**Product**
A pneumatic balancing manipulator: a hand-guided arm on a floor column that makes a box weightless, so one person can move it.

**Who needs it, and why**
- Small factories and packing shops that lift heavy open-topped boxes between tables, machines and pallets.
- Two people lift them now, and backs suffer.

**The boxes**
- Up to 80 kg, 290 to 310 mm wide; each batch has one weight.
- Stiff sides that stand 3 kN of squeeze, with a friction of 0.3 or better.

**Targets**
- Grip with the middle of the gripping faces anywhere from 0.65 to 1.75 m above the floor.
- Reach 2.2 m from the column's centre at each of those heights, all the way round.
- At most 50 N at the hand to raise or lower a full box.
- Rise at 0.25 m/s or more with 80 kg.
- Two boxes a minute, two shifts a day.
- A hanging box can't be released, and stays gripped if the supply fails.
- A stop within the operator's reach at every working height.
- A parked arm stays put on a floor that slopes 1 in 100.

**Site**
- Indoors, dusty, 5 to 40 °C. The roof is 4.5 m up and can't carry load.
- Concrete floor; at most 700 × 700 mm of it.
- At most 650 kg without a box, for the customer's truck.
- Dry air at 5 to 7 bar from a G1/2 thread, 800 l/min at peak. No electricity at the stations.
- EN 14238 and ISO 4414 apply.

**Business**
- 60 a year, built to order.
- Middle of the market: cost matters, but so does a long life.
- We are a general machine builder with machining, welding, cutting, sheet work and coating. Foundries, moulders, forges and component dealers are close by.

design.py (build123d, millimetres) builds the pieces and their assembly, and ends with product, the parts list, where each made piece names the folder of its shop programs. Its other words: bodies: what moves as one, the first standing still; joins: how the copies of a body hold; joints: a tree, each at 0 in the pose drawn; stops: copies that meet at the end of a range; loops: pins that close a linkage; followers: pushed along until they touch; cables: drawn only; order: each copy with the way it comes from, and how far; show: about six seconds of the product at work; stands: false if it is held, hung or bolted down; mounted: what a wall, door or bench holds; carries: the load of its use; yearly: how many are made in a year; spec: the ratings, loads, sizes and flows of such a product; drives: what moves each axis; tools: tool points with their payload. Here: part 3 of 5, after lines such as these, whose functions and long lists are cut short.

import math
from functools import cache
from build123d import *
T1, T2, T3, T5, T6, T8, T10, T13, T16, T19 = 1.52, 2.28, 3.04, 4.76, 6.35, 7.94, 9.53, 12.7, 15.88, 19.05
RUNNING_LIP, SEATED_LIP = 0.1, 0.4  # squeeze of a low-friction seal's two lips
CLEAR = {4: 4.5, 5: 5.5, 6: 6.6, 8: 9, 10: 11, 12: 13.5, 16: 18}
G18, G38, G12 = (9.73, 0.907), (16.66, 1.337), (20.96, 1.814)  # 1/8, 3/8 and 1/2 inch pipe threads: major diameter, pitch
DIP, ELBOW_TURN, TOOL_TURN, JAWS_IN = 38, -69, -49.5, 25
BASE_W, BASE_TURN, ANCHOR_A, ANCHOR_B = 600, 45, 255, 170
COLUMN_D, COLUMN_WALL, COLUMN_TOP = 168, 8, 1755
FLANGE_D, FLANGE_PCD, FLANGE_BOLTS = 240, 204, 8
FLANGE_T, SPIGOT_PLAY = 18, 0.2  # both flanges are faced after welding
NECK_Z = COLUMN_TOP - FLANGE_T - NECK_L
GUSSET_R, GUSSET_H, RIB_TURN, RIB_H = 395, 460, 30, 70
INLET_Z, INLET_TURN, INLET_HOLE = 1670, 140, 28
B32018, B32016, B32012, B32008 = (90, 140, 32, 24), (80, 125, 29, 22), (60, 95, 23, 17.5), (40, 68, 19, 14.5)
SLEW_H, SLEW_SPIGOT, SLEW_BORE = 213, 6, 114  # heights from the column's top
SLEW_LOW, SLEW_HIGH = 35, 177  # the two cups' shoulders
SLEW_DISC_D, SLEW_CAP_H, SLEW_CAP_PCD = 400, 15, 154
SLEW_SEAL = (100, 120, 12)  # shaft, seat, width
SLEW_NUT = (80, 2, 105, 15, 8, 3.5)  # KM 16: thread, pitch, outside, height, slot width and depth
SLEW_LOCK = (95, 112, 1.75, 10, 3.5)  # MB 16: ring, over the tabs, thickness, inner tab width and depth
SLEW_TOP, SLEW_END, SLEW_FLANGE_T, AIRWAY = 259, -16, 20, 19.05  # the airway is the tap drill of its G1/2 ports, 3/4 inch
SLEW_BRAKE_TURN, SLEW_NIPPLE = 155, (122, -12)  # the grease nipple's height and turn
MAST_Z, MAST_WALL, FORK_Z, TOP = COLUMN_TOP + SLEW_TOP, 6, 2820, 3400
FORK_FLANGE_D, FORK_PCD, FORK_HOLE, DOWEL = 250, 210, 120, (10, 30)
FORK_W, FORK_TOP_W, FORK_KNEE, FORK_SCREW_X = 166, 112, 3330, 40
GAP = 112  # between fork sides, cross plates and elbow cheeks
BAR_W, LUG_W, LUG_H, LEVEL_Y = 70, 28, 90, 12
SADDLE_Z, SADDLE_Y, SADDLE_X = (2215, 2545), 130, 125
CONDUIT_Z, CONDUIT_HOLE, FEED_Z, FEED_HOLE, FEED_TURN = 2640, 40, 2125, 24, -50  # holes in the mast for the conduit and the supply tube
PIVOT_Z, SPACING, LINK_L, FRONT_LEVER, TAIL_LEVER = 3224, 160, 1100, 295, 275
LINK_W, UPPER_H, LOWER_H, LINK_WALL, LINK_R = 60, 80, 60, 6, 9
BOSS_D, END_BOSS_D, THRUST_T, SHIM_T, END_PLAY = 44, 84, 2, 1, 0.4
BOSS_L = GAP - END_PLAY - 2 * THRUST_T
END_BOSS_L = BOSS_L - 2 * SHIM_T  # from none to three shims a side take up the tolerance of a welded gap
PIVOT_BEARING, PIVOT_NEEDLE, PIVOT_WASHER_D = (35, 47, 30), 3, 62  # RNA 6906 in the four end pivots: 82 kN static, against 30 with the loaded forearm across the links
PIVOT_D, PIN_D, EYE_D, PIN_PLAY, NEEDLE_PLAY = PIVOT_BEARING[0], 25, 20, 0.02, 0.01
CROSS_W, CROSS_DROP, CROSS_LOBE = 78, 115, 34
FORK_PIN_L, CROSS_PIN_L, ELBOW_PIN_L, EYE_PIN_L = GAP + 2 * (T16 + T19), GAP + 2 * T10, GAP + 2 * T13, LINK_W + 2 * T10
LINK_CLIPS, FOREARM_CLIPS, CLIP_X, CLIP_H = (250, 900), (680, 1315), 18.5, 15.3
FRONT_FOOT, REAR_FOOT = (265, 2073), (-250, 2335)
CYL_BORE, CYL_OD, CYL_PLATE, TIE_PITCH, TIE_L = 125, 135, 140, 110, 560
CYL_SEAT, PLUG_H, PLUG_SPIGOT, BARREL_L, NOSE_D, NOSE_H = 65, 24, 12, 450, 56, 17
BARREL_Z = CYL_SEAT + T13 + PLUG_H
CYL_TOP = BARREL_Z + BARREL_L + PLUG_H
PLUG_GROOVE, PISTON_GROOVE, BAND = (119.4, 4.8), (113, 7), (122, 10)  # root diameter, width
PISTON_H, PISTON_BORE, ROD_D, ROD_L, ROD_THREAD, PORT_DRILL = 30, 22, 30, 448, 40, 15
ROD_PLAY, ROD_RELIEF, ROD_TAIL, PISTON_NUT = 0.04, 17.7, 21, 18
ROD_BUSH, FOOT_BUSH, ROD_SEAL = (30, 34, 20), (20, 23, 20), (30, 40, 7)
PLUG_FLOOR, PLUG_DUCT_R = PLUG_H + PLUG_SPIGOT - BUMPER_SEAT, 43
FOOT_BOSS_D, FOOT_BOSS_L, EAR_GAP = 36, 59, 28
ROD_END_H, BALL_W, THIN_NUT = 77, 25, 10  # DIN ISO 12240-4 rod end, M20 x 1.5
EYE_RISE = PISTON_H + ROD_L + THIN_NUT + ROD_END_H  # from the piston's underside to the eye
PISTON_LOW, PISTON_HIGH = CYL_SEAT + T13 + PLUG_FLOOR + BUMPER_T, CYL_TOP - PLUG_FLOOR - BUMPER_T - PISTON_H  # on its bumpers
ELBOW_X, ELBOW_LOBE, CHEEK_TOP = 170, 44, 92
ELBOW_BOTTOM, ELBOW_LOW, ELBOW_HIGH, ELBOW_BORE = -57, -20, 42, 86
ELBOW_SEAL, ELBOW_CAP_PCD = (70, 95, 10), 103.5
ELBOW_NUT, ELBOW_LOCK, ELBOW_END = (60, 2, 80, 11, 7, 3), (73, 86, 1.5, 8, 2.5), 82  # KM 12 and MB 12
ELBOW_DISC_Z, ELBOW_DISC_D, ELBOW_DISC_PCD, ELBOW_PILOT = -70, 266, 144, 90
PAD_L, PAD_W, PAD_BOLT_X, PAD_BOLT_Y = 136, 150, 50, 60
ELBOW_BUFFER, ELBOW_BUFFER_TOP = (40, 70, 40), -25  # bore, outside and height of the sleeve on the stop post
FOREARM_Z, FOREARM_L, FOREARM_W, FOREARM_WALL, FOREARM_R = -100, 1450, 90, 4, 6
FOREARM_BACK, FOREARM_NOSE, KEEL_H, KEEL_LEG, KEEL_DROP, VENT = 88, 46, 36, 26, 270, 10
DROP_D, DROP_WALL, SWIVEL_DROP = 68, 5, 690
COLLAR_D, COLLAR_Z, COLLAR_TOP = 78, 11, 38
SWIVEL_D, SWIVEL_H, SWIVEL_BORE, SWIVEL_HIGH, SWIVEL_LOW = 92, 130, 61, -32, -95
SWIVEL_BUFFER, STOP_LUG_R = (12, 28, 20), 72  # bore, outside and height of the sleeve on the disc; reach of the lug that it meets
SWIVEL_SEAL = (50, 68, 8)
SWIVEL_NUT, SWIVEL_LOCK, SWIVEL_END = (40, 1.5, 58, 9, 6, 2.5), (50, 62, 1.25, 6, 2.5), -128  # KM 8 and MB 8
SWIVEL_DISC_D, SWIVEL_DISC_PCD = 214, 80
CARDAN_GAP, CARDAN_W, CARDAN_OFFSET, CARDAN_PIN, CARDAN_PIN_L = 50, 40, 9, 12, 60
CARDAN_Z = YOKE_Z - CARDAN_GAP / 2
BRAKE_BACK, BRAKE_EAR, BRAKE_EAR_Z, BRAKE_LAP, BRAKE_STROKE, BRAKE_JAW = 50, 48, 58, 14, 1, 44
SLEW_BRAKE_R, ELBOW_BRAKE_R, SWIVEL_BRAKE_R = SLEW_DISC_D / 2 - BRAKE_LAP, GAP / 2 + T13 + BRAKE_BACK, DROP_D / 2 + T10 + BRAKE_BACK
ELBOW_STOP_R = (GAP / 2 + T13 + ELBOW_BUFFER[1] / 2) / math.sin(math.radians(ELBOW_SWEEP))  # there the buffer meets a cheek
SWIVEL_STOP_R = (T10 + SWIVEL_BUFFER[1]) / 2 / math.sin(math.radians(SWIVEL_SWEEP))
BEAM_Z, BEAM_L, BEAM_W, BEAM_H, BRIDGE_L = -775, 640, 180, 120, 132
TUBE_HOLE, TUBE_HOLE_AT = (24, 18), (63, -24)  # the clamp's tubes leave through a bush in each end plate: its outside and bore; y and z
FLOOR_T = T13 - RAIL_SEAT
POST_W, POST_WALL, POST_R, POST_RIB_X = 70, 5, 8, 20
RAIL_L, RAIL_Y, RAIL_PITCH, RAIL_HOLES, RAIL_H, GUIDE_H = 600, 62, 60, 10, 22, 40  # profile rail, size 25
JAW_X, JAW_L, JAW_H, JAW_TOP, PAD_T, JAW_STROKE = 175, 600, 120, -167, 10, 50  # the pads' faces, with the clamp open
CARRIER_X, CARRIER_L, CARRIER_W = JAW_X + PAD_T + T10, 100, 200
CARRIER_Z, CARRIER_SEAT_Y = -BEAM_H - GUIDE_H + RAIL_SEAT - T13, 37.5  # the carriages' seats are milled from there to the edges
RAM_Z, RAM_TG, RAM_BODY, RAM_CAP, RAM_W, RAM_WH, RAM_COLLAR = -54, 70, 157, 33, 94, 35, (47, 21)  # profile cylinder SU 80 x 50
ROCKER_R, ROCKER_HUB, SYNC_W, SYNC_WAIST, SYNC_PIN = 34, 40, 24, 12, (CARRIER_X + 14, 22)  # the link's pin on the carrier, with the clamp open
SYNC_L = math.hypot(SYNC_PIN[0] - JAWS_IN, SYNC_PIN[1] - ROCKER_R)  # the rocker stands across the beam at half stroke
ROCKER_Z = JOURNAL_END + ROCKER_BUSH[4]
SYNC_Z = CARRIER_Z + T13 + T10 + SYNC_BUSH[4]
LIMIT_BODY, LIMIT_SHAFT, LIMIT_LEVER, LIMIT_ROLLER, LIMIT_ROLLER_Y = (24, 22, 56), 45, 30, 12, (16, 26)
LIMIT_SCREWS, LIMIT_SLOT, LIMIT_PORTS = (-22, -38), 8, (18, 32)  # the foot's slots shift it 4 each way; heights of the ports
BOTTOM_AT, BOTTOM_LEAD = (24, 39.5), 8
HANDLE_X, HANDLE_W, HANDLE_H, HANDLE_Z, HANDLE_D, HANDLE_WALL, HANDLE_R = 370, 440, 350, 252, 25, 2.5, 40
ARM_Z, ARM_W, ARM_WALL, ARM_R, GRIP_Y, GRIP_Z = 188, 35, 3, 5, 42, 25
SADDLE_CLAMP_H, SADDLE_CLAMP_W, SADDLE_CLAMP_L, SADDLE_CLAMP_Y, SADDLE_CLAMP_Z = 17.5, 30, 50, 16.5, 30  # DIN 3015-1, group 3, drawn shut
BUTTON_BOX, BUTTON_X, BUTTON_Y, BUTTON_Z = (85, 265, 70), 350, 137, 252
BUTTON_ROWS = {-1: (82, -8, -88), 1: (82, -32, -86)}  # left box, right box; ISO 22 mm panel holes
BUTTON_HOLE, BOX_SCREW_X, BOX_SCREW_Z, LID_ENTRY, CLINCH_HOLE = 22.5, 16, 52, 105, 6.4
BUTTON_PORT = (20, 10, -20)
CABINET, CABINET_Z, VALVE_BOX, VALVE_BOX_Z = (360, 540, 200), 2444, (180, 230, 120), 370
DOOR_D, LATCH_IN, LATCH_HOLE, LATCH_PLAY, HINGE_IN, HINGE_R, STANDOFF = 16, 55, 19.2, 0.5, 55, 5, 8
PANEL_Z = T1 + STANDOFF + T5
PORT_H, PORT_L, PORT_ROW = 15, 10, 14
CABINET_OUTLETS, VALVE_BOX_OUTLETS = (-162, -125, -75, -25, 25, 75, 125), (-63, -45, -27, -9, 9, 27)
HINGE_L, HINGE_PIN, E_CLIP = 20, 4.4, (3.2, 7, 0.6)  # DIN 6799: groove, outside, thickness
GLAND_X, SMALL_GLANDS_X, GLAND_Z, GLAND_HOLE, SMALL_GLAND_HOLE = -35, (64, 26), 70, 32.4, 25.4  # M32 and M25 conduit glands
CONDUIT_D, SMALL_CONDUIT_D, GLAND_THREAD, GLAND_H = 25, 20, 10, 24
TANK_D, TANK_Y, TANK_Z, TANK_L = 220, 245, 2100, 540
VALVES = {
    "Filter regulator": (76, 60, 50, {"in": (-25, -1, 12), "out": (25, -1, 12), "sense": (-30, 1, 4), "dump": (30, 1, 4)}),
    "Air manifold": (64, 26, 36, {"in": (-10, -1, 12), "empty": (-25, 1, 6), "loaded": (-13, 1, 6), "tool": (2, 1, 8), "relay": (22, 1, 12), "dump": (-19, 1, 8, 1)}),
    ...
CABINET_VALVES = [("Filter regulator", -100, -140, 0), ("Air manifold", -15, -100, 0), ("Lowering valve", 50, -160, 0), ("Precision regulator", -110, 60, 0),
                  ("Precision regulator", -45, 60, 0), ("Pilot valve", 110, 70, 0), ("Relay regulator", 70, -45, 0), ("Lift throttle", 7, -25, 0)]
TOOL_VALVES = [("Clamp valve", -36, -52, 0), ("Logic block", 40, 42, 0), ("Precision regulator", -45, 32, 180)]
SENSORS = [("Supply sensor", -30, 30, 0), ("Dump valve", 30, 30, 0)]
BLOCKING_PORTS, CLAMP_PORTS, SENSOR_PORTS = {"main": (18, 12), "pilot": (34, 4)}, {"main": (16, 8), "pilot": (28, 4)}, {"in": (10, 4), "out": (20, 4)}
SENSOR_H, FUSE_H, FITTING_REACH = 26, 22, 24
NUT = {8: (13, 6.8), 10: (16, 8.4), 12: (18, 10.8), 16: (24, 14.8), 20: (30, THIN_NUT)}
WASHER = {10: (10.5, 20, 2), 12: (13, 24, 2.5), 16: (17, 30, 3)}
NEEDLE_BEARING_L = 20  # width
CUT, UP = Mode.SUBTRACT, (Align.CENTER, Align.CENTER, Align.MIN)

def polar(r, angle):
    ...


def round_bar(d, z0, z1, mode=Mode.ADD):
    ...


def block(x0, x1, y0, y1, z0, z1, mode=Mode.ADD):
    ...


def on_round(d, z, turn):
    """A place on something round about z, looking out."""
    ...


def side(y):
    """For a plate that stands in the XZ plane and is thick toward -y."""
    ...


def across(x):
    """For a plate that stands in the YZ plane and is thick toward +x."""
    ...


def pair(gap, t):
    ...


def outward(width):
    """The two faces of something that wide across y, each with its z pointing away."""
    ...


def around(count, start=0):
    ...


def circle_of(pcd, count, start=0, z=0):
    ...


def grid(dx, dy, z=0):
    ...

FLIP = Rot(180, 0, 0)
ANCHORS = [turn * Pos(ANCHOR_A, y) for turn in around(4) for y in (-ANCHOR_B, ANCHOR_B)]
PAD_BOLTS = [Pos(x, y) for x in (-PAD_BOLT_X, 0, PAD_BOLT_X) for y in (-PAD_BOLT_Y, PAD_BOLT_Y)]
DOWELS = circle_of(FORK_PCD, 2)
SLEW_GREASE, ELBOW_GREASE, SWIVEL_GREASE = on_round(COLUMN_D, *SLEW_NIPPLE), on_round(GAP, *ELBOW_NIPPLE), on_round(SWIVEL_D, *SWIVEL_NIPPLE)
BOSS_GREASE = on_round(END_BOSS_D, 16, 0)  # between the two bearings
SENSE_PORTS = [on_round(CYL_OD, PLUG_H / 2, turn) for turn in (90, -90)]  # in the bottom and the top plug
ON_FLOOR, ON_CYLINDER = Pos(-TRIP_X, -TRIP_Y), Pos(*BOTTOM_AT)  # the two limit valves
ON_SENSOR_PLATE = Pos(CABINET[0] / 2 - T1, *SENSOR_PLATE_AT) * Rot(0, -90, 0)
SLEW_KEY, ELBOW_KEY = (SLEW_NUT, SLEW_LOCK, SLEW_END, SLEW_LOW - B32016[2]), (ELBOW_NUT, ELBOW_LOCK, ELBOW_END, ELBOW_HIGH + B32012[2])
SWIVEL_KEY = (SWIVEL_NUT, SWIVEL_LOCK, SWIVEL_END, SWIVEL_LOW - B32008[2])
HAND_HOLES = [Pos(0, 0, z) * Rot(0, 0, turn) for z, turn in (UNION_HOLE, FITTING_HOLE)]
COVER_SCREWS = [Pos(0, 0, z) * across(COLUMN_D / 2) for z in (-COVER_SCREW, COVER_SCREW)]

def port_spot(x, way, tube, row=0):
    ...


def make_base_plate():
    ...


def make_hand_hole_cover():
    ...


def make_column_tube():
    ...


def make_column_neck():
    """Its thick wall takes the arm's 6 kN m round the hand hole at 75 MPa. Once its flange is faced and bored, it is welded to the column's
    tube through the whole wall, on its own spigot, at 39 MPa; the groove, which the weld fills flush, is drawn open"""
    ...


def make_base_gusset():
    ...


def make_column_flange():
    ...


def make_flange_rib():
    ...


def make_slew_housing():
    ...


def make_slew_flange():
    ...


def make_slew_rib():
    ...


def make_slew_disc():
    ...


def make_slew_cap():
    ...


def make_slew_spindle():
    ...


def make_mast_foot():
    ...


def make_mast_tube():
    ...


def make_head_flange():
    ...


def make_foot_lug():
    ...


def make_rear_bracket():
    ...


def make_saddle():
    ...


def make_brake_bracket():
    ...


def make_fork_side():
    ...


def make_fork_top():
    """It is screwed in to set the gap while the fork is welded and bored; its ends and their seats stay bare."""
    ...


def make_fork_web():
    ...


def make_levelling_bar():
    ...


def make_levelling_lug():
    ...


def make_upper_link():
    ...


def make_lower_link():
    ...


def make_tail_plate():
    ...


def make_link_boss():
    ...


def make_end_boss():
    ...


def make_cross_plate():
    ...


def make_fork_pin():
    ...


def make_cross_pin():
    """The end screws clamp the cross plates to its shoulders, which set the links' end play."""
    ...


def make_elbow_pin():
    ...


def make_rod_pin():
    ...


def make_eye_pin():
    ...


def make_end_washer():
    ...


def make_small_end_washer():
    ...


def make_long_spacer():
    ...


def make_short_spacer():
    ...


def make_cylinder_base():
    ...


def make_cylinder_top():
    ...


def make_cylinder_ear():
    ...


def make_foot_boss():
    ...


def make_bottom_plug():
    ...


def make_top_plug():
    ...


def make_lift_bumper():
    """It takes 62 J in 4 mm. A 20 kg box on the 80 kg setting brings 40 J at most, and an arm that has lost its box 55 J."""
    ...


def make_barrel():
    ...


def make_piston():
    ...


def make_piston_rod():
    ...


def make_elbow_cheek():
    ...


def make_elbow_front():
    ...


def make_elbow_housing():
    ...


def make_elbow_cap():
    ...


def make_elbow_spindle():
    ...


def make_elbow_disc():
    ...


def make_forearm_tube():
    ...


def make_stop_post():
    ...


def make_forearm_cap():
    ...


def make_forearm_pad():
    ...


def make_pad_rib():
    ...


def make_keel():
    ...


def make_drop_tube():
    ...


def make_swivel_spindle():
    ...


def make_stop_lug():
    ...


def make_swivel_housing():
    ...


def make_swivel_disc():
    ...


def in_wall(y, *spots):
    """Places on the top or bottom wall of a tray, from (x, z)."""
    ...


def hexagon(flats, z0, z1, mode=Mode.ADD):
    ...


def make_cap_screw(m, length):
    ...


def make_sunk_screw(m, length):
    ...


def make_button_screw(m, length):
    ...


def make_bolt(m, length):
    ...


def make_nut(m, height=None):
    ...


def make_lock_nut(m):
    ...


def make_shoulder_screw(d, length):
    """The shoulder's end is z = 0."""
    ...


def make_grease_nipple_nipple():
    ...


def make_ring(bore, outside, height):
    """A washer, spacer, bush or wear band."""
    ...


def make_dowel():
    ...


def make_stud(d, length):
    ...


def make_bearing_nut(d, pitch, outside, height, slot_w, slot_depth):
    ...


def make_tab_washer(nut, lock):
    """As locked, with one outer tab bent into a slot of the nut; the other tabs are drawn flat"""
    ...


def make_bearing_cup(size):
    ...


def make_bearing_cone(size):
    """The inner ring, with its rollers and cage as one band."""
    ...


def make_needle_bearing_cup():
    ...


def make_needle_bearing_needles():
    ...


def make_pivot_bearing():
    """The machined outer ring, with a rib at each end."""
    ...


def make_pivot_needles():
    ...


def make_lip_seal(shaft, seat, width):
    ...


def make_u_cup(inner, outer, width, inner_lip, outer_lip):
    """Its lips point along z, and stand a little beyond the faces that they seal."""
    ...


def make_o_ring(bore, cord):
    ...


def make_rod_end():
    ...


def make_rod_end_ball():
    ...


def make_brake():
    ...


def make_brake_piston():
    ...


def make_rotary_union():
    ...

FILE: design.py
def make_union_rotor():
    with BuildPart() as rotor:
        round_bar(G12[0], 0, 12)
        hexagon(27, -12, 0)
        round_bar(26, -49.9, -12)
        round_bar(32, -43.9, -36.1)
        Hole(6.5)
    return rotor.part


def make_inlet_valve():
    with BuildPart() as valve:
        round_bar(G12[0], 12 - COLUMN_D / 2, 4)  # long nipple, through the column into the union, which it keeps from turning
        hexagon(25, 4, 46)
        round_bar(G12[0], 34, 46, CUT)
        Hole(6.5)
        block(-4, 4, 0, 22, 16, 24)
        block(-5, 5, 18, 24, 10, 44)
        round_bar(13, 10, 30, CUT)
    return valve.part


def make_feed_fitting():
    with BuildPart() as fitting:
        round_bar(G12[0], -8, 0)
        hexagon(21, 0, 7)
        round_bar(18, 7, 20)
        round_bar(12, 6, 20, CUT)
        round_bar(9, -8, 6, CUT)
    return fitting.part


def banjo(thread, flats, d, high, ports):
    """What the fittings in the cylinders' ports share: thread, hexagon, and a body with push-in ports along x."""
    round_bar(thread, -8, 0)
    hexagon(flats, 0, 5)
    round_bar(d, 5, high)
    for z, tube in ports.values():
        with Locations(Pos(0, 0, z) * across(0)):
            round_bar(tube + 5, 0, FITTING_REACH + 4)
            round_bar(tube, 14, FITTING_REACH + 4, CUT)


def passage(z, tube):
    """From a fitting's thread to the push-in port at that height."""
    with Locations(Pos(0, 0, z) * across(0)):
        round_bar(tube - 2, -3, 14, CUT)
    round_bar(tube - 1, -8, z + tube / 3, CUT)


def make_blocking_valve():
    """It is open only while its pilot stands, and shuts by itself if the air rushes out."""
    with BuildPart() as valve:
        banjo(G38[0], 19, 24, 40, BLOCKING_PORTS)
        passage(*BLOCKING_PORTS["main"])
        round_bar(10, 40, 45)  # while it is pressed, this button bleeds the cylinder through a 1 mm hole
    return valve.part


def make_clamp_elbow():
    with BuildPart() as elbow:
        banjo(G38[0], 17, 18, 34, CLAMP_PORTS)
        passage(*CLAMP_PORTS["main"])
        round_bar(7, 34, 38)  # the throttle's screw
    return elbow.part


def make_clamp_check():
    """Air goes in freely, and comes out, through its throttle, only while its pilot stands."""
    with BuildPart() as valve:
        banjo(G38[0], 19, 22, 34, CLAMP_PORTS)
        passage(*CLAMP_PORTS["main"])
        hexagon(12, 34, 38)
        round_bar(6, 38, 42)  # the bleed screw
    return valve.part


def make_set_down_sensor():
    with BuildPart() as sensor:
        banjo(G18[0], 14, 16, SENSOR_H, SENSOR_PORTS)
        round_bar(4, -8, 3, CUT)  # to its diaphragm
    return sensor.part


def make_grip_sensor():
    """It goes between the cylinder and its elbow, and so feels the air that the throttle holds back."""
    with BuildPart() as sensor:
        banjo(G38[0], 22, 24, SENSOR_H, SENSOR_PORTS)
        round_bar(G38[0], SENSOR_H - 9, SENSOR_H, CUT)
        Hole(4)
    return sensor.part


def make_exhaust_fuse():
    """In the idle end of a lift cylinder. It shuts, but for a small bleed, when the arm rises at 0.6 m/s, and the air that it traps brakes the arm."""
    with BuildPart() as fuse:
        round_bar(G38[0], -8, 0)
        hexagon(20, 0, FUSE_H)
        round_bar(G38[0], FUSE_H - 9, FUSE_H, CUT)
        Hole(5)
    return fuse.part


def make_port_plug():
    with BuildPart() as plug:
        round_bar(G18[0], -8, 0)
        hexagon(5, -4, 0, CUT)
    return plug.part


@cache
def make_limit_valve():
    length, width, height = LIMIT_BODY
    with BuildPart() as valve:
        block(-length / 2, length / 2, -width / 2, width / 2, 0, height)
        with BuildSketch():
            Rectangle(10 - LIMIT_SCREWS[1], 12, align=(Align.MAX, Align.CENTER))
            with Locations(*[(x, 0) for x in LIMIT_SCREWS]):
                SlotCenterToCenter(LIMIT_SLOT, CLEAR[4], mode=CUT)
        extrude(amount=3)
        with Locations(Location((0, 0, LIMIT_SHAFT), (-90, 0, 0))):
            round_bar(8.1, -5, width / 2, CUT)
        with Locations(*[Pos(0, 0, z) * across(length / 2) for z in LIMIT_PORTS]):
            round_bar(8, 0, PORT_L)
            round_bar(4, -4, PORT_L, CUT)
    return valve.part


@cache
def make_limit_lever():
    """Its shaft is y, and it points along -x; the roller is drawn fixed"""
    near, far = LIMIT_ROLLER_Y
    with BuildPart() as lever:
        with BuildSketch(Plane(side(near))):
            with Locations((-LIMIT_LEVER / 2, 0)):
                SlotCenterToCenter(LIMIT_LEVER, 9)
        extrude(amount=4)
        with Locations(Rot(-90, 0, 0)):
            round_bar(8, -4.9, near)
            with Locations((-LIMIT_LEVER, 0)):
                round_bar(LIMIT_ROLLER, near, far)
    return lever.part


def make_silencer():
    with BuildPart() as silencer:
        round_bar(G38[0], -8, 0)
        hexagon(17, 0, 5)
        round_bar(14, 5, 9)
        round_bar(10, -8, 7, CUT)
    return silencer.part


TANK_PORTS = {"in": Pos(0, 0, 130) * Rot(0, 0, 170) * across(TANK_D / 2), "out": Pos(0, 0, 130) * Rot(0, 0, -20) * across(TANK_D / 2)}


def make_receiver():
    r, back = TANK_D / 2, SADDLE_Y - TANK_Y
    with BuildPart() as room:
        round_bar(TANK_D - 6, 3, TANK_L - 3)
        fillet(room.edges().filter_by(GeomType.CIRCLE), 62)
    with BuildPart() as tank:
        round_bar(TANK_D, 0, TANK_L)
        fillet(tank.edges().filter_by(GeomType.CIRCLE), 65)
        for z in SADDLE_Z:
            block(-SADDLE_X - 15, SADDLE_X + 15, back, back + 5, z - TANK_Z - 18, z - TANK_Z + 18)  # feet
            block(-40, 40, back, back + 16, z - TANK_Z - 18, z - TANK_Z + 18)
            with Locations(*[Pos(x, 0, z - TANK_Z) * side(back) for x in (-SADDLE_X, SADDLE_X)]):
                Hole(CLEAR[8] / 2, 5)
        round_bar(20, -16, 2)  # drain cock
        hexagon(17, -52, -16)
        block(-4, 4, -55, 0, -36, -28)
        with Locations(Pos(*polar(r - 32, 70), 9) * Rot(0, 0, 70) * Rot(0, 150, 0)):
            round_bar(34, -2, 8)  # inspection plug
            hexagon(19, 8, 16)
        with Locations(*TANK_PORTS.values()):
            round_bar(20, -2, 18)  # push-in ports
            round_bar(12, 4, 18, CUT)
            round_bar(9, -4, 4, CUT)
        with Locations(Pos(0, 0, 360) * Rot(0, 0, 95) * across(r)):
            round_bar(16, -2, 34)  # safety valve
        with Locations(*[on_round(TANK_D, z, 95) for z in (180, 445)]):
            round_bar(20, -2, 14)  # spare ports, plugged
            round_bar(16, 14, 22)
        with Locations(Pos(0, 0, TANK_L - 80) * Rot(0, 0, 10) * across(r)):
            round_bar(16, -2, 12)
            round_bar(52, 12, 36)  # gauge
        add(room.part, mode=CUT)
    return tank.part


@cache
def make_valve(name):
    w, h, depth, ports = VALVES[name]
    with BuildPart() as valve:
        block(-w / 2, w / 2, -h / 2, h / 2, 0, depth)
        chamfer(valve.edges().filter_by(Axis.Z), 2)
        block(-w / 2 - 10, w / 2 + 10, -6, 6, 0, 3)
        with GridLocations(w + 10, 0, 2, 1):
            Hole(CLEAR[4] / 2)
        for x, way, tube, z in (port_spot(*port) for port in ports.values()):
            with Locations(*in_wall(way * h / 2, (x, z))):
                round_bar(tube + 4, 0, PORT_L)
                round_bar(tube, -4, PORT_L, CUT)
        if name.endswith("regulator"):
            round_bar(h - 6, depth, depth + 16)  # bonnet
            round_bar(0.55 * h, depth + 16, depth + 40)
        if name == "Lift throttle":
            round_bar(12, depth, depth + 18)  # needle and lock nut
        if name == "Dump valve":
            with Locations(*in_wall(h / 2, (0, PORT_H))):
                round_bar(16, 0, 30)  # silencer
        if name == "Filter regulator":
            with Locations(*in_wall(-h / 2, (0, 28))):
                round_bar(32, 0, 60)  # bowl
            with Locations(Pos(0, h / 2 + 20, depth - 20)):
                block(-6, 6, -22, 0, 2, 14)
                round_bar(42, 0, 22)  # gauge
    return valve.part


@cache
def make_button(kind):
    """A 3/2 air valve for a 22 mm hole, put in from behind; the panel's back is z = 0."""
    with BuildPart() as button:
        block(-15, 15, -14, 14, -32, 0)
        with Locations(*in_wall(BUTTON_PORT[1], (-BUTTON_PORT[0], BUTTON_PORT[2]), (BUTTON_PORT[0], BUTTON_PORT[2]))):
            block(-5, 5, -4, 4, -14, 0)  # push-in elbows
            round_bar(4, -8, 0, CUT)
        round_bar(22, 0, 10)
        if kind == "toggle":
            Cone(2.2, 3.2, 30, align=UP, rotation=(-12, 0, 0))
        else:
            round_bar(20 if kind == "push" else 10, 10, 13 if kind == "push" else 24)
    return button.part


def make_mushroom():
    with BuildPart() as head:
        round_bar(38, 6, 18)
        fillet(head.edges().group_by(Axis.Z)[-1], 7)
        round_bar(18, 0, 6)
        round_bar(10, 0, 11, CUT)
    return head.part


@cache
def make_gland(thread, conduit):
    with BuildPart() as gland:
        round_bar(thread, -GLAND_THREAD, 0)
        hexagon(thread + 4, 0, 6)
        round_bar(thread + 2, 6, GLAND_H)
        Hole(conduit / 2)
    return gland.part


@cache
def make_grommet(hole, tube):
    with BuildPart() as grommet:
        round_bar(hole + 1.2, -T1 - 1.5, -T1)
        round_bar(hole, -T1, 0)
        round_bar(hole + 4, 0, 2)
        Hole(tube / 2)
    return grommet.part


def make_wall_bush(hole, bore, wall):
    with BuildPart() as bush:
        round_bar(hole, -wall - 3, 0)
        round_bar(hole + 5, 0, 2)
        Hole(bore / 2)
    return bush.part


def make_conduit_clip():
    """The conduit runs along y above x = 0."""
    with BuildPart() as clip:
        with BuildSketch(Plane.XZ):
            with Locations((0, CLIP_H)):
                Circle(CLIP_H)
            Rectangle(26, 2, align=(Align.MIN, Align.MIN))
            with Locations((0, CLIP_H)):
                Circle(CONDUIT_D / 2, mode=CUT)
        extrude(amount=8, both=True)
        with Locations((CLIP_X, 0, 2)):
            Hole(CLEAR[4] / 2, 2)
            round_bar(11, 0, 30, CUT)
    return clip.part


def make_tube_clamp():
    """One half; the tube runs along y through the origin."""
    with BuildPart() as half:
        block(-SADDLE_CLAMP_L / 2, SADDLE_CLAMP_L / 2, -SADDLE_CLAMP_W / 2, SADDLE_CLAMP_W / 2, 0.3, SADDLE_CLAMP_H)
        chamfer(half.edges().filter_by(Axis.Y).group_by(Axis.Z)[-1], 2)
        Cylinder(HANDLE_D / 2, SADDLE_CLAMP_W, rotation=(90, 0, 0), mode=CUT)
        with GridLocations(2 * SADDLE_CLAMP_Y, 0, 2, 1):
            Hole(CLEAR[6] / 2)
    return half.part


@cache
def make_hinge_half(way):
    """The barrel's axis is y; way -1 is the half with the pin, for the box, and 1 the door's."""
    low, high = sorted((0, HINGE_L * way))
    with BuildPart() as half:
        with Locations(Rot(-90, 0, 0)):
            round_bar(2 * HINGE_R - 1, low, high)
        block(HINGE_R - 2.5, HINGE_R, low, high, min(-0.5 * way, 12 * way), max(-0.5 * way, 12 * way))
        with Locations(Rot(-90, 0, 0)):
            if way < 0:
                round_bar(HINGE_PIN, 0, HINGE_L + 0.3)
                round_bar(E_CLIP[0], 0, HINGE_L + 1)  # the groove for a clip, which keeps the door on
                round_bar(HINGE_PIN, HINGE_L + 1, HINGE_L + 2.5)
            else:
                round_bar(HINGE_PIN + 0.2, 0, HINGE_L, CUT)
    return half.part


@cache
def make_latch(plate):
    with BuildPart() as housing:
        with BuildSketch():
            RectangleRounded(28, plate, 13)
        extrude(amount=4)
        round_bar(19, -DOOR_D, 0)
        Hole(6)
    return housing.part


def make_latch_knob():
    cam = -DOOR_D - T3 - LATCH_PLAY
    with BuildPart() as knob:
        round_bar(20, 4.1, 9)
        block(-2.5, 2.5, -9, 9, 9, 16)
        round_bar(11.8, cam, 4.1)
        round_bar(15, cam, -DOOR_D - 0.1)
        block(-4, 4, -4, 4, cam - T3, cam)
        round_bar(5, cam - T3, cam + 8, CUT)
    return knob.part


# ---------------------------------------------------------------- where the links stand

WORLD = Location()
SLEW = Pos(0, 0, COLUMN_TOP)
PIVOT = Pos(0, 0, PIVOT_Z)
UPPER, LOWER = PIVOT * Rot(0, DIP, 0), PIVOT * Pos(0, 0, -SPACING) * Rot(0, DIP, 0)
CROSS, TAIL, ELBOW = (Pos((link * Pos(x, 0)).position) for link, x in ((UPPER, FRONT_LEVER), (UPPER, -TAIL_LEVER), (LOWER, LINK_L)))
FRONT_EYE = CROSS * Pos(0, 0, -SPACING - CROSS_DROP)
A3 = ELBOW * Pos(ELBOW_X, 0)
SPINDLE = A3 * Rot(0, 0, ELBOW_TURN)
FOREARM = SPINDLE * Pos(0, 0, FOREARM_Z)
DROP = FOREARM * Pos(FOREARM_L, 0, -SWIVEL_DROP)
SWIVEL = DROP * Rot(0, 0, TOOL_TURN - ELBOW_TURN)
BEAM = SWIVEL * Pos(0, 0, BEAM_Z)
FEET, EYES = [Pos(x, 0, z) for x, z in (FRONT_FOOT, REAR_FOOT)], [FRONT_EYE, TAIL]
SPANS = [eye.position - foot.position for foot, eye in zip(FEET, EYES)]
BARRELS = [foot * Rot(0, math.degrees(math.atan2(span.X, span.Z)), 0) for foot, span in zip(FEET, SPANS)]
PISTONS = [barrel * Pos(0, 0, span.length - EYE_RISE) for barrel, span in zip(BARRELS, SPANS)]
BOTTOM_PLUGS, TOP_PLUGS = [b * Pos(0, 0, CYL_SEAT + T13) for b in BARRELS], [b * Pos(0, 0, CYL_TOP) * FLIP for b in BARRELS]
PLUG_PORT = Pos(0, 0, PLUG_H / 2) * across(CYL_OD / 2)
BLOCKERS = [BOTTOM_PLUGS[0] * PLUG_PORT * Rot(0, 0, 45), TOP_PLUGS[1] * PLUG_PORT * Rot(0, 0, 60)]
BREATHERS = [TOP_PLUGS[0] * PLUG_PORT, BOTTOM_PLUGS[1] * PLUG_PORT]
SET_DOWN = [BOTTOM_PLUGS[0] * SENSE_PORTS[0] * Rot(0, 0, 90), TOP_PLUGS[1] * SENSE_PORTS[1] * Rot(0, 0, 90)]  # the front one's ports look up, the rear one's down
PORT_PLUGS = [TOP_PLUGS[0] * SENSE_PORTS[1], BOTTOM_PLUGS[1] * SENSE_PORTS[0]]
PLUGS = [plug for ends in zip(BOTTOM_PLUGS, TOP_PLUGS) for plug in ends]
BRAKES = [SLEW * Rot(0, 0, SLEW_BRAKE_TURN) * Pos(SLEW_BRAKE_R, 0, SLEW_H + T8 / 2), A3 * Pos(ELBOW_BRAKE_R, 0, ELBOW_DISC_Z + T8 / 2), DROP * Pos(SWIVEL_BRAKE_R, 0, T8 / 2)]
BOSSES = [UPPER, UPPER * Pos(FRONT_LEVER, 0), UPPER * Pos(LINK_L, 0), LOWER, LOWER * Pos(FRONT_LEVER, 0), LOWER * Pos(LINK_L, 0)]
END_BOSSES = [BOSSES[k] * Rot(0, turn, 0) * side(0) for k, turn in ((0, 180), (2, -90), (3, 180), (5, 90))]  # each turned so that a grease gun reaches it
END_FACES = [BOSSES[k] * face for k in (0, 2, 3, 5) for face in outward(END_BOSS_L)]
CROSS_FACES = [BOSSES[k] * face for k in (1, 4) for face in outward(BOSS_L)]
PIVOT_RINGS, NEEDLES = [face * Pos(0, 0, -PIVOT_BEARING[2] - 1) for face in END_FACES], [face * Pos(0, 0, -NEEDLE_BEARING_L - 1) for face in CROSS_FACES]

NIPPLES = [SLEW * SLEW_GREASE, A3 * ELBOW_GREASE, SWIVEL * SWIVEL_GREASE, *[boss * BOSS_GREASE for boss in END_BOSSES]]
PIN_ENDS = [pin * face for pin, length in zip(BOSSES, (FORK_PIN_L, CROSS_PIN_L, ELBOW_PIN_L) * 2) for face in outward(length)]
EYE_ENDS = [pin * face for pin, length in zip((*FEET, *EYES), (EYE_PIN_L, EYE_PIN_L, CROSS_PIN_L, EYE_PIN_L)) for face in outward(length)]
LEVELLERS = [Pos(0, y, PIVOT_Z - SPACING) * turn * across(FORK_W / 2) for y in (-GAP / 2 - T16 - LEVEL_Y, GAP / 2 + T16 + LEVEL_Y) for turn in around(2)]
INLET = Pos(0, 0, INLET_Z) * Rot(0, 0, INLET_TURN) * across(COLUMN_D / 2)
FEED = Pos(0, 0, FEED_Z) * Rot(0, 0, FEED_TURN) * across(COLUMN_D / 2)
JAWS = [BEAM * turn * Pos(-JAWS_IN, 0) for turn in around(2)]
ROCKER = BEAM * Pos(0, 0, ROCKER_Z)
ROCKER_PINS, JAW_PINS = [ROCKER * turn * Pos(0, ROCKER_R) for turn in around(2)], [jaw * Pos(*SYNC_PIN, CARRIER_Z + T13) for jaw in JAWS]
JAW_LINKS = [pin * Pos(0, 0, SYNC_Z - ROCKER_Z) * Rot(0, 0, math.degrees(math.asin((SYNC_PIN[1] - ROCKER_R) / SYNC_L))) for pin in ROCKER_PINS]
LIMITS = [BEAM * ON_FLOOR * Pos(0, 0, FLOOR_T - BEAM_H), BARRELS[0] * ON_CYLINDER * Pos(0, 0, CYL_TOP + T13)]
BOTTOM_RISE = PISTON_LOW + BOTTOM_LEAD + EYE_RISE - CROSS_LOBE - LIMIT_ROLLER / 2 - (CYL_TOP + T13 + LIMIT_SHAFT)  # of its roller at rest, over the shaft
LEVERS = [valve * Pos(0, 0, LIMIT_SHAFT) * Rot(0, lean, 0) for valve, lean in zip(LIMITS, (-90, math.degrees(math.asin(BOTTOM_RISE / LIMIT_LEVER))))]
CARDAN_PINS = [SWIVEL * Pos(0, 0, CARDAN_Z - CARDAN_OFFSET) * side(CARDAN_PIN_L / 2), SWIVEL * Pos(0, 0, CARDAN_Z + CARDAN_OFFSET) * across(-CARDAN_PIN_L / 2)]
JAW_PLATES = [jaw * Pos(CARRIER_X, 0, JAW_TOP - JAW_H / 2) * Rot(0, 0, 180) * across(0) for jaw in JAWS]
RAMS = [BEAM * Pos(s * BEAM_L / 2, 0, RAM_Z) * Rot(0, -90 * s, 0) for s in (1, -1)]
RAM_RODS = [ram * Pos(0, 0, JAWS_IN) for ram in RAMS]
RAM_PORTS = [[ram * Location((0, RAM_W / 2, z), (-90, 0, 0)) for ram in RAMS] for z in (-RAM_CAP / 2, RAM_CAP / 2 - RAM_BODY)]  # rod ends, cap ends
GRIP_SENSOR = RAM_PORTS[0][1] * Rot(0, 0, 70)
RAM_ELBOWS = [RAM_PORTS[0][0] * Rot(0, 0, 135), RAM_PORTS[0][1] * Pos(0, 0, SENSOR_H) * Rot(0, 0, 45)]
RAM_CHECKS = [place * Rot(0, 0, turn) for place, turn in zip(RAM_PORTS[1], (-70, -110))]
TUBE_BUSHES = [BEAM * Pos(0, *TUBE_HOLE_AT) * turn * across(BEAM_L / 2) for turn in around(2)]
RAILS = [BEAM * Pos(0, y, -BEAM_H) * FLIP for y in (-RAIL_Y, RAIL_Y)]
HANDLE = BEAM * Pos(HANDLE_X, 0, HANDLE_Z)
ARM = BEAM * Pos(0, 0, ARM_Z)
TUBE_CLAMPS = [ARM * Pos(HANDLE_X, 0, z) * across(0) for z in (-SADDLE_CLAMP_Z, SADDLE_CLAMP_Z)]
BOXES = {hand: BEAM * Pos(BUTTON_X, hand * BUTTON_Y, BUTTON_Z) * Rot(0, 0, 180) * across(0) for hand in (-1, 1)}
BUTTONS = [BOXES[hand] * Pos(0, y, T1) * Rot(0, 180, 0) for hand in (-1, 1) for y in BUTTON_ROWS[hand]]
LIDS = [box * Pos(0, 0, BUTTON_BOX[2]) * Rot(0, 180, 0) for box in BOXES.values()]
LID_GLANDS = [box * Pos(0, LID_ENTRY, BUTTON_BOX[2]) for box in BOXES.values()]
HEAD_BOX, TOOL_BOX = Pos(0, 0, CABINET_Z) * side(-SADDLE_Y), BEAM * Pos(0, 0, VALVE_BOX_Z) * side(-POST_W / 2)
ENCLOSURES = [(HEAD_BOX, CABINET), (TOOL_BOX, VALVE_BOX)]
LATCHES = [box * Pos(w / 2 - LATCH_IN, 0, depth) for box, (w, h, depth) in ENCLOSURES]
HINGES = [box * Pos(-w / 2 - HINGE_R, s * (h / 2 - HINGE_IN), depth - DOOR_D) for box, (w, h, depth) in ENCLOSURES for s in (-1, 1)]
CAM_Z = -DOOR_D - 2 * T3 - LATCH_PLAY
BIG_GLANDS = [HEAD_BOX * Pos(0, CONDUIT_Z - CABINET_Z, T1), TOOL_BOX * in_wall(-VALVE_BOX[1] / 2, (GLAND_X, GLAND_Z))[0]]
SMALL_GLANDS = [TOOL_BOX * place for place in in_wall(-VALVE_BOX[1] / 2, *[(x, GLAND_Z) for x in SMALL_GLANDS_X])]
HEAD_OUTLETS = [HEAD_BOX * place for place in in_wall(-CABINET[1] / 2, *[(x, PANEL_Z + PORT_H) for x in CABINET_OUTLETS])]
TOOL_OUTLETS = [TOOL_BOX * place for place in in_wall(-VALVE_BOX[1] / 2, *[(x, PANEL_Z + PORT_H) for x in VALVE_BOX_OUTLETS])]
SENSOR_PLATE = HEAD_BOX * ON_SENSOR_PLATE
PANELS = [(HEAD_BOX * Pos(0, 0, PANEL_Z), CABINET_VALVES), (TOOL_BOX * Pos(0, 0, PANEL_Z), TOOL_VALVES), (SENSOR_PLATE * Pos(0, 0, T6), SENSORS)]
VALVE_PLACES = [(name, panel * Pos(x, y) * Rot(0, 0, turn)) for panel, valves in PANELS for name, x, y, turn in valves]
CLIPS = [*[UPPER * Pos(x, 0, UPPER_H / 2) * Rot(0, 0, 90) for x in LINK_CLIPS], *[FOREARM * Pos(x, 0, -FOREARM_W / 2) * side(-FOREARM_W / 2) * Rot(0, 0, 90) for x in FOREARM_CLIPS]]
TANK = Pos(0, TANK_Y, TANK_Z)
TAPERS = {B32018: [SLEW * Pos(0, 0, SLEW_HIGH)], B32016: [SLEW * Pos(0, 0, SLEW_LOW) * FLIP],
          B32012: [A3 * Pos(0, 0, ELBOW_HIGH), A3 * Pos(0, 0, ELBOW_LOW) * FLIP], B32008: [DROP * Pos(0, 0, SWIVEL_HIGH), DROP * Pos(0, 0, SWIVEL_LOW) * FLIP]}
LOCKS = [SLEW * Pos(0, 0, SLEW_KEY[3]) * FLIP, SPINDLE * Pos(0, 0, ELBOW_KEY[3]), DROP * Pos(0, 0, SWIVEL_KEY[3]) * FLIP]


def at_each(piece, *places):
    return [place * piece for place in places]


def valves(name):
    return at_each(make_valve(name), *[place for kind, place in VALVE_PLACES if kind == name])


if __name__ == "__main__":
    assembly = Compound(children=[
        Rot(0, 0, BASE_TURN) * make_base_plate(),  # Base plate-1
        *at_each(make_stud(16, 60), *[Rot(0, 0, BASE_TURN) * p * Pos(0, 0, 60) for p in ANCHORS]),  # Anchor stud
        *at_each(make_ring(*WASHER[16]), *[Rot(0, 0, BASE_TURN) * p * Pos(0, 0, T19) for p in ANCHORS]),  # Anchor washer
        *at_each(make_nut(16), *[Rot(0, 0, BASE_TURN) * p * Pos(0, 0, T19 + WASHER[16][2]) for p in ANCHORS]),  # Anchor nut
        Pos(0, 0, T19) * make_column_tube(),  # Column tube-1
        Pos(0, 0, NECK_Z) * Rot(0, 0, INLET_TURN) * make_column_neck(),  # Column neck-1
        *at_each(make_base_gusset(), *[Pos(0, 0, T19) * turn * side(T13 / 2) for turn in around(4)]),  # Base gusset
        SLEW * Pos(0, 0, -FLANGE_T) * Rot(0, 0, RIB_TURN) * make_column_flange(),  # Column flange-1
        *at_each(make_flange_rib(), *[SLEW * Pos(0, 0, -FLANGE_T) * turn * side(T10 / 2) for turn in around(4, RIB_TURN)]),  # Flange rib
        SLEW * make_slew_housing(),  # Slew housing-1
        SLEW * Rot(0, 0, RIB_TURN) * make_slew_flange(),  # Slew flange-1
        *at_each(make_slew_rib(), *[SLEW * Pos(0, 0, FLANGE_T) * turn * side(T10 / 2) for turn in around(4, RIB_TURN)]),  # Slew rib
        *at_each(make_cap_screw(12, 55), *circle_of(FLANGE_PCD, FLANGE_BOLTS, RIB_TURN + 22.5, COLUMN_TOP + FLANGE_T), *circle_of(FORK_PCD, FLANGE_BOLTS, 22.5, FORK_Z + T19)),  # Flange screw
        *at_each(make_lock_nut(12), *[p * FLIP for p in circle_of(FLANGE_PCD, FLANGE_BOLTS, RIB_TURN + 22.5, COLUMN_TOP - FLANGE_T) + circle_of(FORK_PCD, FLANGE_BOLTS, 22.5, FORK_Z - T19)]),  # Flange nut
        SLEW * Pos(0, 0, SLEW_H) * make_slew_disc(),  # Slew disc-1
        SLEW * Pos(0, 0, SLEW_H + T8) * make_slew_cap(),  # Slew cap-1
        *at_each(make_sunk_screw(6, 35), *circle_of(SLEW_CAP_PCD, 8, z=COLUMN_TOP + SLEW_H + T8 + SLEW_CAP_H)),  # Slew cap screw
        SLEW * Pos(0, 0, SLEW_H + T8 + SLEW_CAP_H) * FLIP * make_lip_seal(*SLEW_SEAL),  # Slew seal-1
        *at_each(make_bearing_cup(B32018), *TAPERS[B32018]),  # Slew top cup
        *at_each(make_bearing_cone(B32018), *TAPERS[B32018]),  # Slew top cone
        *at_each(make_bearing_cup(B32016), *TAPERS[B32016]),  # Slew bottom cup
        *at_each(make_bearing_cone(B32016), *TAPERS[B32016]),  # Slew bottom cone
        SLEW * make_slew_spindle(),  # Slew spindle-1
        LOCKS[0] * make_tab_washer(SLEW_NUT, SLEW_LOCK),  # Slew tab washer-1
        LOCKS[0] * Pos(0, 0, SLEW_LOCK[2]) * make_bearing_nut(*SLEW_NUT),  # Slew nut-1
        SLEW * Pos(0, 0, SLEW_END) * Rot(0, 0, INLET_TURN) * make_rotary_union(),  # Rotary union-1
        SLEW * Pos(0, 0, SLEW_END) * make_union_rotor(),  # Union rotor-1
        INLET * make_inlet_valve(),  # Inlet valve-1
        INLET * make_wall_bush(INLET_HOLE + 1, 20, COLUMN_WALL),  # Inlet grommet-1
        *at_each(make_hand_hole_cover(), *HAND_HOLES),  # Hand hole cover
        *at_each(make_button_screw(6, 10), *[place * screw * Pos(0, 0, T2) for place in HAND_HOLES for screw in COVER_SCREWS]),  # Cover screw
        Pos(0, 0, MAST_Z + 6) * make_feed_fitting(),  # Feed fitting-1
        Pos(0, 0, MAST_Z) * make_mast_foot(),  # Mast foot-1
        *at_each(make_cap_screw(12, 35), *circle_of(FLANGE_PCD, FLANGE_BOLTS, z=MAST_Z + T19)),  # Mast screw
        Pos(0, 0, MAST_Z + T19) * make_mast_tube(),  # Mast tube-1
        FEED * make_wall_bush(FEED_HOLE, 18, MAST_WALL),  # Mast bush-1
        Pos(0, 0, CONDUIT_Z) * side(-COLUMN_D / 2) * make_wall_bush(CONDUIT_HOLE, 34, MAST_WALL),  # Conduit bush-1
        *at_each(make_head_flange(), Pos(0, 0, FORK_Z - T19), Pos(0, 0, FORK_Z)),  # Head flange
        *at_each(make_dowel(), *[Pos(0, 0, FORK_Z - T19) * p for p in DOWELS]),  # Fork dowel
        *at_each(make_foot_lug(), *[FEET[0] * p for p in pair(LINK_W, T10)]),  # Foot lug
        *at_each(make_rear_bracket(), *[FEET[1] * p for p in pair(LINK_W, T10)]),  # Rear bracket
        *at_each(make_saddle(), *[turn * Pos(0, 0, z - T19 / 2) for turn in around(2) for z in SADDLE_Z]),  # Saddle
        *at_each(make_brake_bracket(), *[b * Pos(0, 0, BRAKE_EAR_Z) * across(-BRAKE_BACK - T10) for b in BRAKES[::2]]),  # Brake bracket
        *at_each(make_fork_side(), PIVOT * side(-GAP / 2), PIVOT * Rot(0, 0, 180) * side(-GAP / 2)),  # Fork side
        Pos(0, 0, TOP - T19 - 3) * make_fork_top(),  # Fork top-1
        *at_each(make_cap_screw(8, 30), *[Pos(x, 0, TOP - T19 / 2 - 3) * face for face in outward(GAP + 2 * T16) for x in (-FORK_SCREW_X, FORK_SCREW_X)]),  # Fork screw
        *at_each(make_fork_web(), *[Pos(0, 0, FORK_Z + T19) * turn * across(FORK_W / 2 - T10 - 2) for turn in around(2)]),  # Fork web
        *at_each(make_levelling_bar(), *[PIVOT * p for p in pair(GAP + 2 * T16, T19)]),  # Levelling bar
        *at_each(make_levelling_lug(), *[Pos(0, 0, PIVOT_Z - SPACING) * turn * Pos(0, GAP / 2 + T16) * across(x) for turn in around(2, 180) for x in (-FORK_W / 2, FORK_W / 2 - T16)]),  # Levelling lug
        *at_each(make_bolt(10, 70), *[p * Pos(0, 0, 70 + (BAR_W - FORK_W) / 2) for p in LEVELLERS]),  # Levelling bolt
        *at_each(make_nut(10), *LEVELLERS),  # Levelling nut
        UPPER * make_upper_link(),  # Upper link-1
        LOWER * make_lower_link(),  # Lower link-1
        *at_each(make_tail_plate(), *[UPPER * p for p in pair(LINK_W, T10)]),  # Tail plate
        *at_each(make_link_boss(), *[BOSSES[k] * side(0) for k in (1, 4)]),  # Link boss
        *at_each(make_end_boss(), *END_BOSSES),  # End boss
        *at_each(make_grease_nipple_nipple(), *NIPPLES),  # Grease nipple
        *at_each(make_needle_bearing_cup(), *NEEDLES),  # Needle cup
        *at_each(make_needle_bearing_needles(), *NEEDLES),  # Needle cage
        *at_each(make_ring(PIN_D + 0.3, 42, THRUST_T), *CROSS_FACES),  # Thrust washer
        *at_each(make_pivot_bearing(), *PIVOT_RINGS),  # Pivot bearing
        *at_each(make_pivot_needles(), *PIVOT_RINGS),  # Pivot needles
        *at_each(make_ring(PIVOT_D + 0.3, PIVOT_WASHER_D, THRUST_T), *END_FACES),  # Pivot washer
        *at_each(make_ring(PIVOT_D + 0.3, PIVOT_WASHER_D, SHIM_T), *[face * Pos(0, 0, THRUST_T) for face in END_FACES]),  # Pivot shim
        *at_each(make_cross_plate(), *[CROSS * p for p in pair(GAP, T10)]),  # Cross plate
        *at_each(make_fork_pin(), BOSSES[0] * side(0), BOSSES[3] * side(0)),  # Fork pin
        *at_each(make_cross_pin(), BOSSES[1] * side(0), BOSSES[4] * side(0)),  # Cross pin
        *at_each(make_elbow_pin(), BOSSES[2] * side(0), BOSSES[5] * side(0)),  # Elbow pin
        FRONT_EYE * side(0) * make_rod_pin(),  # Rod pin-1
        *at_each(make_eye_pin(), *[p * side(0) for p in (*FEET, TAIL)]),  # Eye pin
        *at_each(make_end_washer(), *PIN_ENDS),  # End washer
        *at_each(make_small_end_washer(), *EYE_ENDS),  # Small end washer
        *at_each(make_button_screw(8, 20), *[p * Pos(0, 0, T6) for p in PIN_ENDS + EYE_ENDS]),  # Pin screw
        *at_each(make_long_spacer(), *[FRONT_EYE * face for face in outward(BALL_W)]),  # Long spacer
        *at_each(make_short_spacer(), *[TAIL * face for face in outward(BALL_W)]),  # Short spacer
        *at_each(make_cylinder_base(), *[b * Pos(0, 0, CYL_SEAT) for b in BARRELS]),  # Cylinder base
        *at_each(make_cylinder_ear(), *[b * p for b in BARRELS for p in pair(EAR_GAP, T10)]),  # Cylinder ear
        *at_each(make_foot_boss(), *[b * side(0) for b in BARRELS]),  # Foot boss
        *at_each(make_ring(*FOOT_BUSH), *[b * face * Pos(0, 0, -FOOT_BUSH[2] - 0.5) for b in BARRELS for face in outward(FOOT_BOSS_L)]),  # Foot bush
        *at_each(make_bottom_plug(), *BOTTOM_PLUGS),  # Bottom plug
        *at_each(make_top_plug(), *TOP_PLUGS),  # Top plug
        *at_each(make_o_ring(119, 3.5), *[p * Pos(0, 0, PLUG_H + PLUG_SPIGOT / 2) for p in PLUGS]),  # Plug ring
        *at_each(make_lift_bumper(), *[p * Pos(0, 0, PLUG_FLOOR) for p in PLUGS]),  # Lift bumper
        *at_each(make_ring(*ROD_BUSH), *[p * Pos(0, 0, PLUG_FLOOR - ROD_BUSH[2]) for p in TOP_PLUGS]),  # Rod bush
        *at_each(make_u_cup(*ROD_SEAL, RUNNING_LIP, SEATED_LIP), *[p * Pos(0, 0, 6 - NOSE_H) for p in TOP_PLUGS]),  # Rod seal
        *at_each(make_barrel(), *[b * Pos(0, 0, BARREL_Z) for b in BARRELS]),  # Barrel
        *at_each(make_cylinder_top(), *[b * Pos(0, 0, CYL_TOP) for b in BARRELS]),  # Cylinder top
        *at_each(make_stud(10, TIE_L), *[b * p for b in BARRELS for p in grid(TIE_PITCH, TIE_PITCH, CYL_SEAT - 14 + TIE_L)]),  # Tie rod
        *at_each(make_nut(10), *[b * p for b in BARRELS for z in (CYL_SEAT - NUT[10][1], CYL_TOP + T13) for p in grid(TIE_PITCH, TIE_PITCH, z)]),  # Tie nut
        *at_each(make_blocking_valve(), *BLOCKERS),  # Blocking valve
        *at_each(make_exhaust_fuse(), *BREATHERS),  # Exhaust fuse
        *at_each(make_silencer(), *[p * Pos(0, 0, FUSE_H) for p in BREATHERS]),  # Silencer
        *at_each(make_set_down_sensor(), *SET_DOWN),  # Set-down sensor
        *at_each(make_port_plug(), *PORT_PLUGS),  # Port plug
        LIMITS[1] * make_limit_valve(),  # Bottom valve-1
        LEVERS[1] * make_limit_lever(),  # Bottom lever-1
        *at_each(make_piston(), *PISTONS),  # Piston
        *at_each(make_u_cup(PISTON_GROOVE[0], CYL_BORE, PISTON_GROOVE[1] - 0.5, SEATED_LIP, RUNNING_LIP), PISTONS[0] * Pos(0, 0, 4 + PISTON_GROOVE[1]) * FLIP, PISTONS[1] * Pos(0, 0, 4)),  # Piston seal
        *at_each(make_ring(BAND[0], CYL_BORE - 0.1, BAND[1] - 0.2), *[p * Pos(0, 0, PISTON_H - 4 - BAND[1]) for p in PISTONS]),  # Wear band
        *at_each(make_piston_rod(), *PISTONS),  # Piston rod
        *at_each(make_nut(20, PISTON_NUT), *[p * FLIP for p in PISTONS]),  # Piston nut
        *at_each(make_nut(20), *[p * Pos(0, 0, PISTON_H + ROD_L) for p in PISTONS]),  # Rod nut
        *at_each(make_rod_end(), *[p * Pos(0, 0, EYE_RISE) for p in PISTONS]),  # Rod end
        *at_each(make_rod_end_ball(), *EYES),  # Rod end ball
        *at_each(make_elbow_cheek(), *[ELBOW * p for p in pair(GAP, T13)]),  # Elbow cheek
        A3 * across(GAP / 2) * make_elbow_front(),  # Elbow front-1
        A3 * make_elbow_housing(),  # Elbow housing-1
        A3 * Pos(0, 0, CHEEK_TOP) * make_elbow_cap(),  # Elbow cap-1
        *at_each(make_cap_screw(4, 10), *[A3 * p for p in circle_of(ELBOW_CAP_PCD, 4, 45, CHEEK_TOP + T3)]),  # Elbow cap screw
        *at_each(make_bearing_cup(B32012), *TAPERS[B32012]),  # Elbow cup
        *at_each(make_bearing_cone(B32012), *TAPERS[B32012]),  # Elbow cone
        A3 * Pos(0, 0, ELBOW_BOTTOM + 1) * make_lip_seal(*ELBOW_SEAL),  # Elbow seal-1
        SPINDLE * make_elbow_spindle(),  # Elbow spindle-1
        LOCKS[1] * make_tab_washer(ELBOW_NUT, ELBOW_LOCK),  # Elbow tab washer-1
        LOCKS[1] * Pos(0, 0, ELBOW_LOCK[2]) * make_bearing_nut(*ELBOW_NUT),  # Elbow nut-1
        SPINDLE * Pos(0, 0, ELBOW_DISC_Z) * make_elbow_disc(),  # Elbow disc-1
        *at_each(make_sunk_screw(6, 20), *[SPINDLE * p for turn in (15, -15) for p in circle_of(ELBOW_DISC_PCD, 2, turn, ELBOW_DISC_Z + T8)]),  # Elbow disc screw
        FOREARM * Pos(0, 0, -FOREARM_W / 2) * make_forearm_tube(),  # Forearm tube-1
        FOREARM * Pos(ELBOW_STOP_R, 0, -FOREARM_W) * make_stop_post(),  # Stop post-1
        SPINDLE * Pos(ELBOW_STOP_R, 0, ELBOW_BUFFER_TOP - ELBOW_BUFFER[2]) * make_ring(*ELBOW_BUFFER),  # Elbow buffer-1
        *at_each(make_forearm_cap(), *[FOREARM * Pos(0, 0, -FOREARM_W / 2) * across(x) for x in (-FOREARM_BACK - T3, FOREARM_L + FOREARM_NOSE)]),  # Forearm cap
        FOREARM * make_forearm_pad(),  # Forearm pad-1
        *at_each(make_pad_rib(), *[FOREARM * turn * across(s * PAD_BOLT_X / 2 - T8 / 2) for turn in around(2) for s in (-1, 1)]),  # Pad rib
        *at_each(make_cap_screw(10, 25), *[FOREARM * p * FLIP for p in PAD_BOLTS]),  # Pad bolt
        FOREARM * Pos(0, 0, -FOREARM_W) * side(T10 / 2) * make_keel(),  # Keel-1
        DROP * Pos(0, 0, COLLAR_TOP) * make_drop_tube(),  # Drop tube-1
        DROP * make_swivel_spindle(),  # Swivel spindle-1
        DROP * Rot(0, 0, 180) * side(T10 / 2) * make_stop_lug(),  # Stop lug-1
        *at_each(make_bearing_cup(B32008), *TAPERS[B32008]),  # Swivel cup
        *at_each(make_bearing_cone(B32008), *TAPERS[B32008]),  # Swivel cone
        DROP * Pos(0, 0, -1) * FLIP * make_lip_seal(*SWIVEL_SEAL),  # Swivel seal-1
        LOCKS[2] * make_tab_washer(SWIVEL_NUT, SWIVEL_LOCK),  # Swivel tab washer-1
        LOCKS[2] * Pos(0, 0, SWIVEL_LOCK[2]) * make_bearing_nut(*SWIVEL_NUT),  # Swivel nut-1
        SWIVEL * make_swivel_housing(),  # Swivel housing-1
        SWIVEL * make_swivel_disc(),  # Swivel disc-1
        *at_each(make_sunk_screw(5, 16), *[SWIVEL * p for p in circle_of(SWIVEL_DISC_PCD, 6, z=T8)]),  # Swivel disc screw
        SWIVEL * Pos(SWIVEL_STOP_R, 0, T8) * make_ring(*SWIVEL_BUFFER),  # Swivel buffer-1
        SWIVEL * Pos(SWIVEL_STOP_R, 0, T8) * make_shoulder_screw(*SWIVEL_BUFFER[::2]),  # Stop peg-1
        *at_each(make_brake(), *BRAKES),  # Brake
        *at_each(make_brake_piston(), *BRAKES),  # Brake piston
        *at_each(make_cap_screw(8, 20), *[b * Pos(0, y, BRAKE_EAR_Z) * across(10 - BRAKE_BACK) for b in BRAKES for y in (-BRAKE_EAR, BRAKE_EAR)]),  # Brake screw
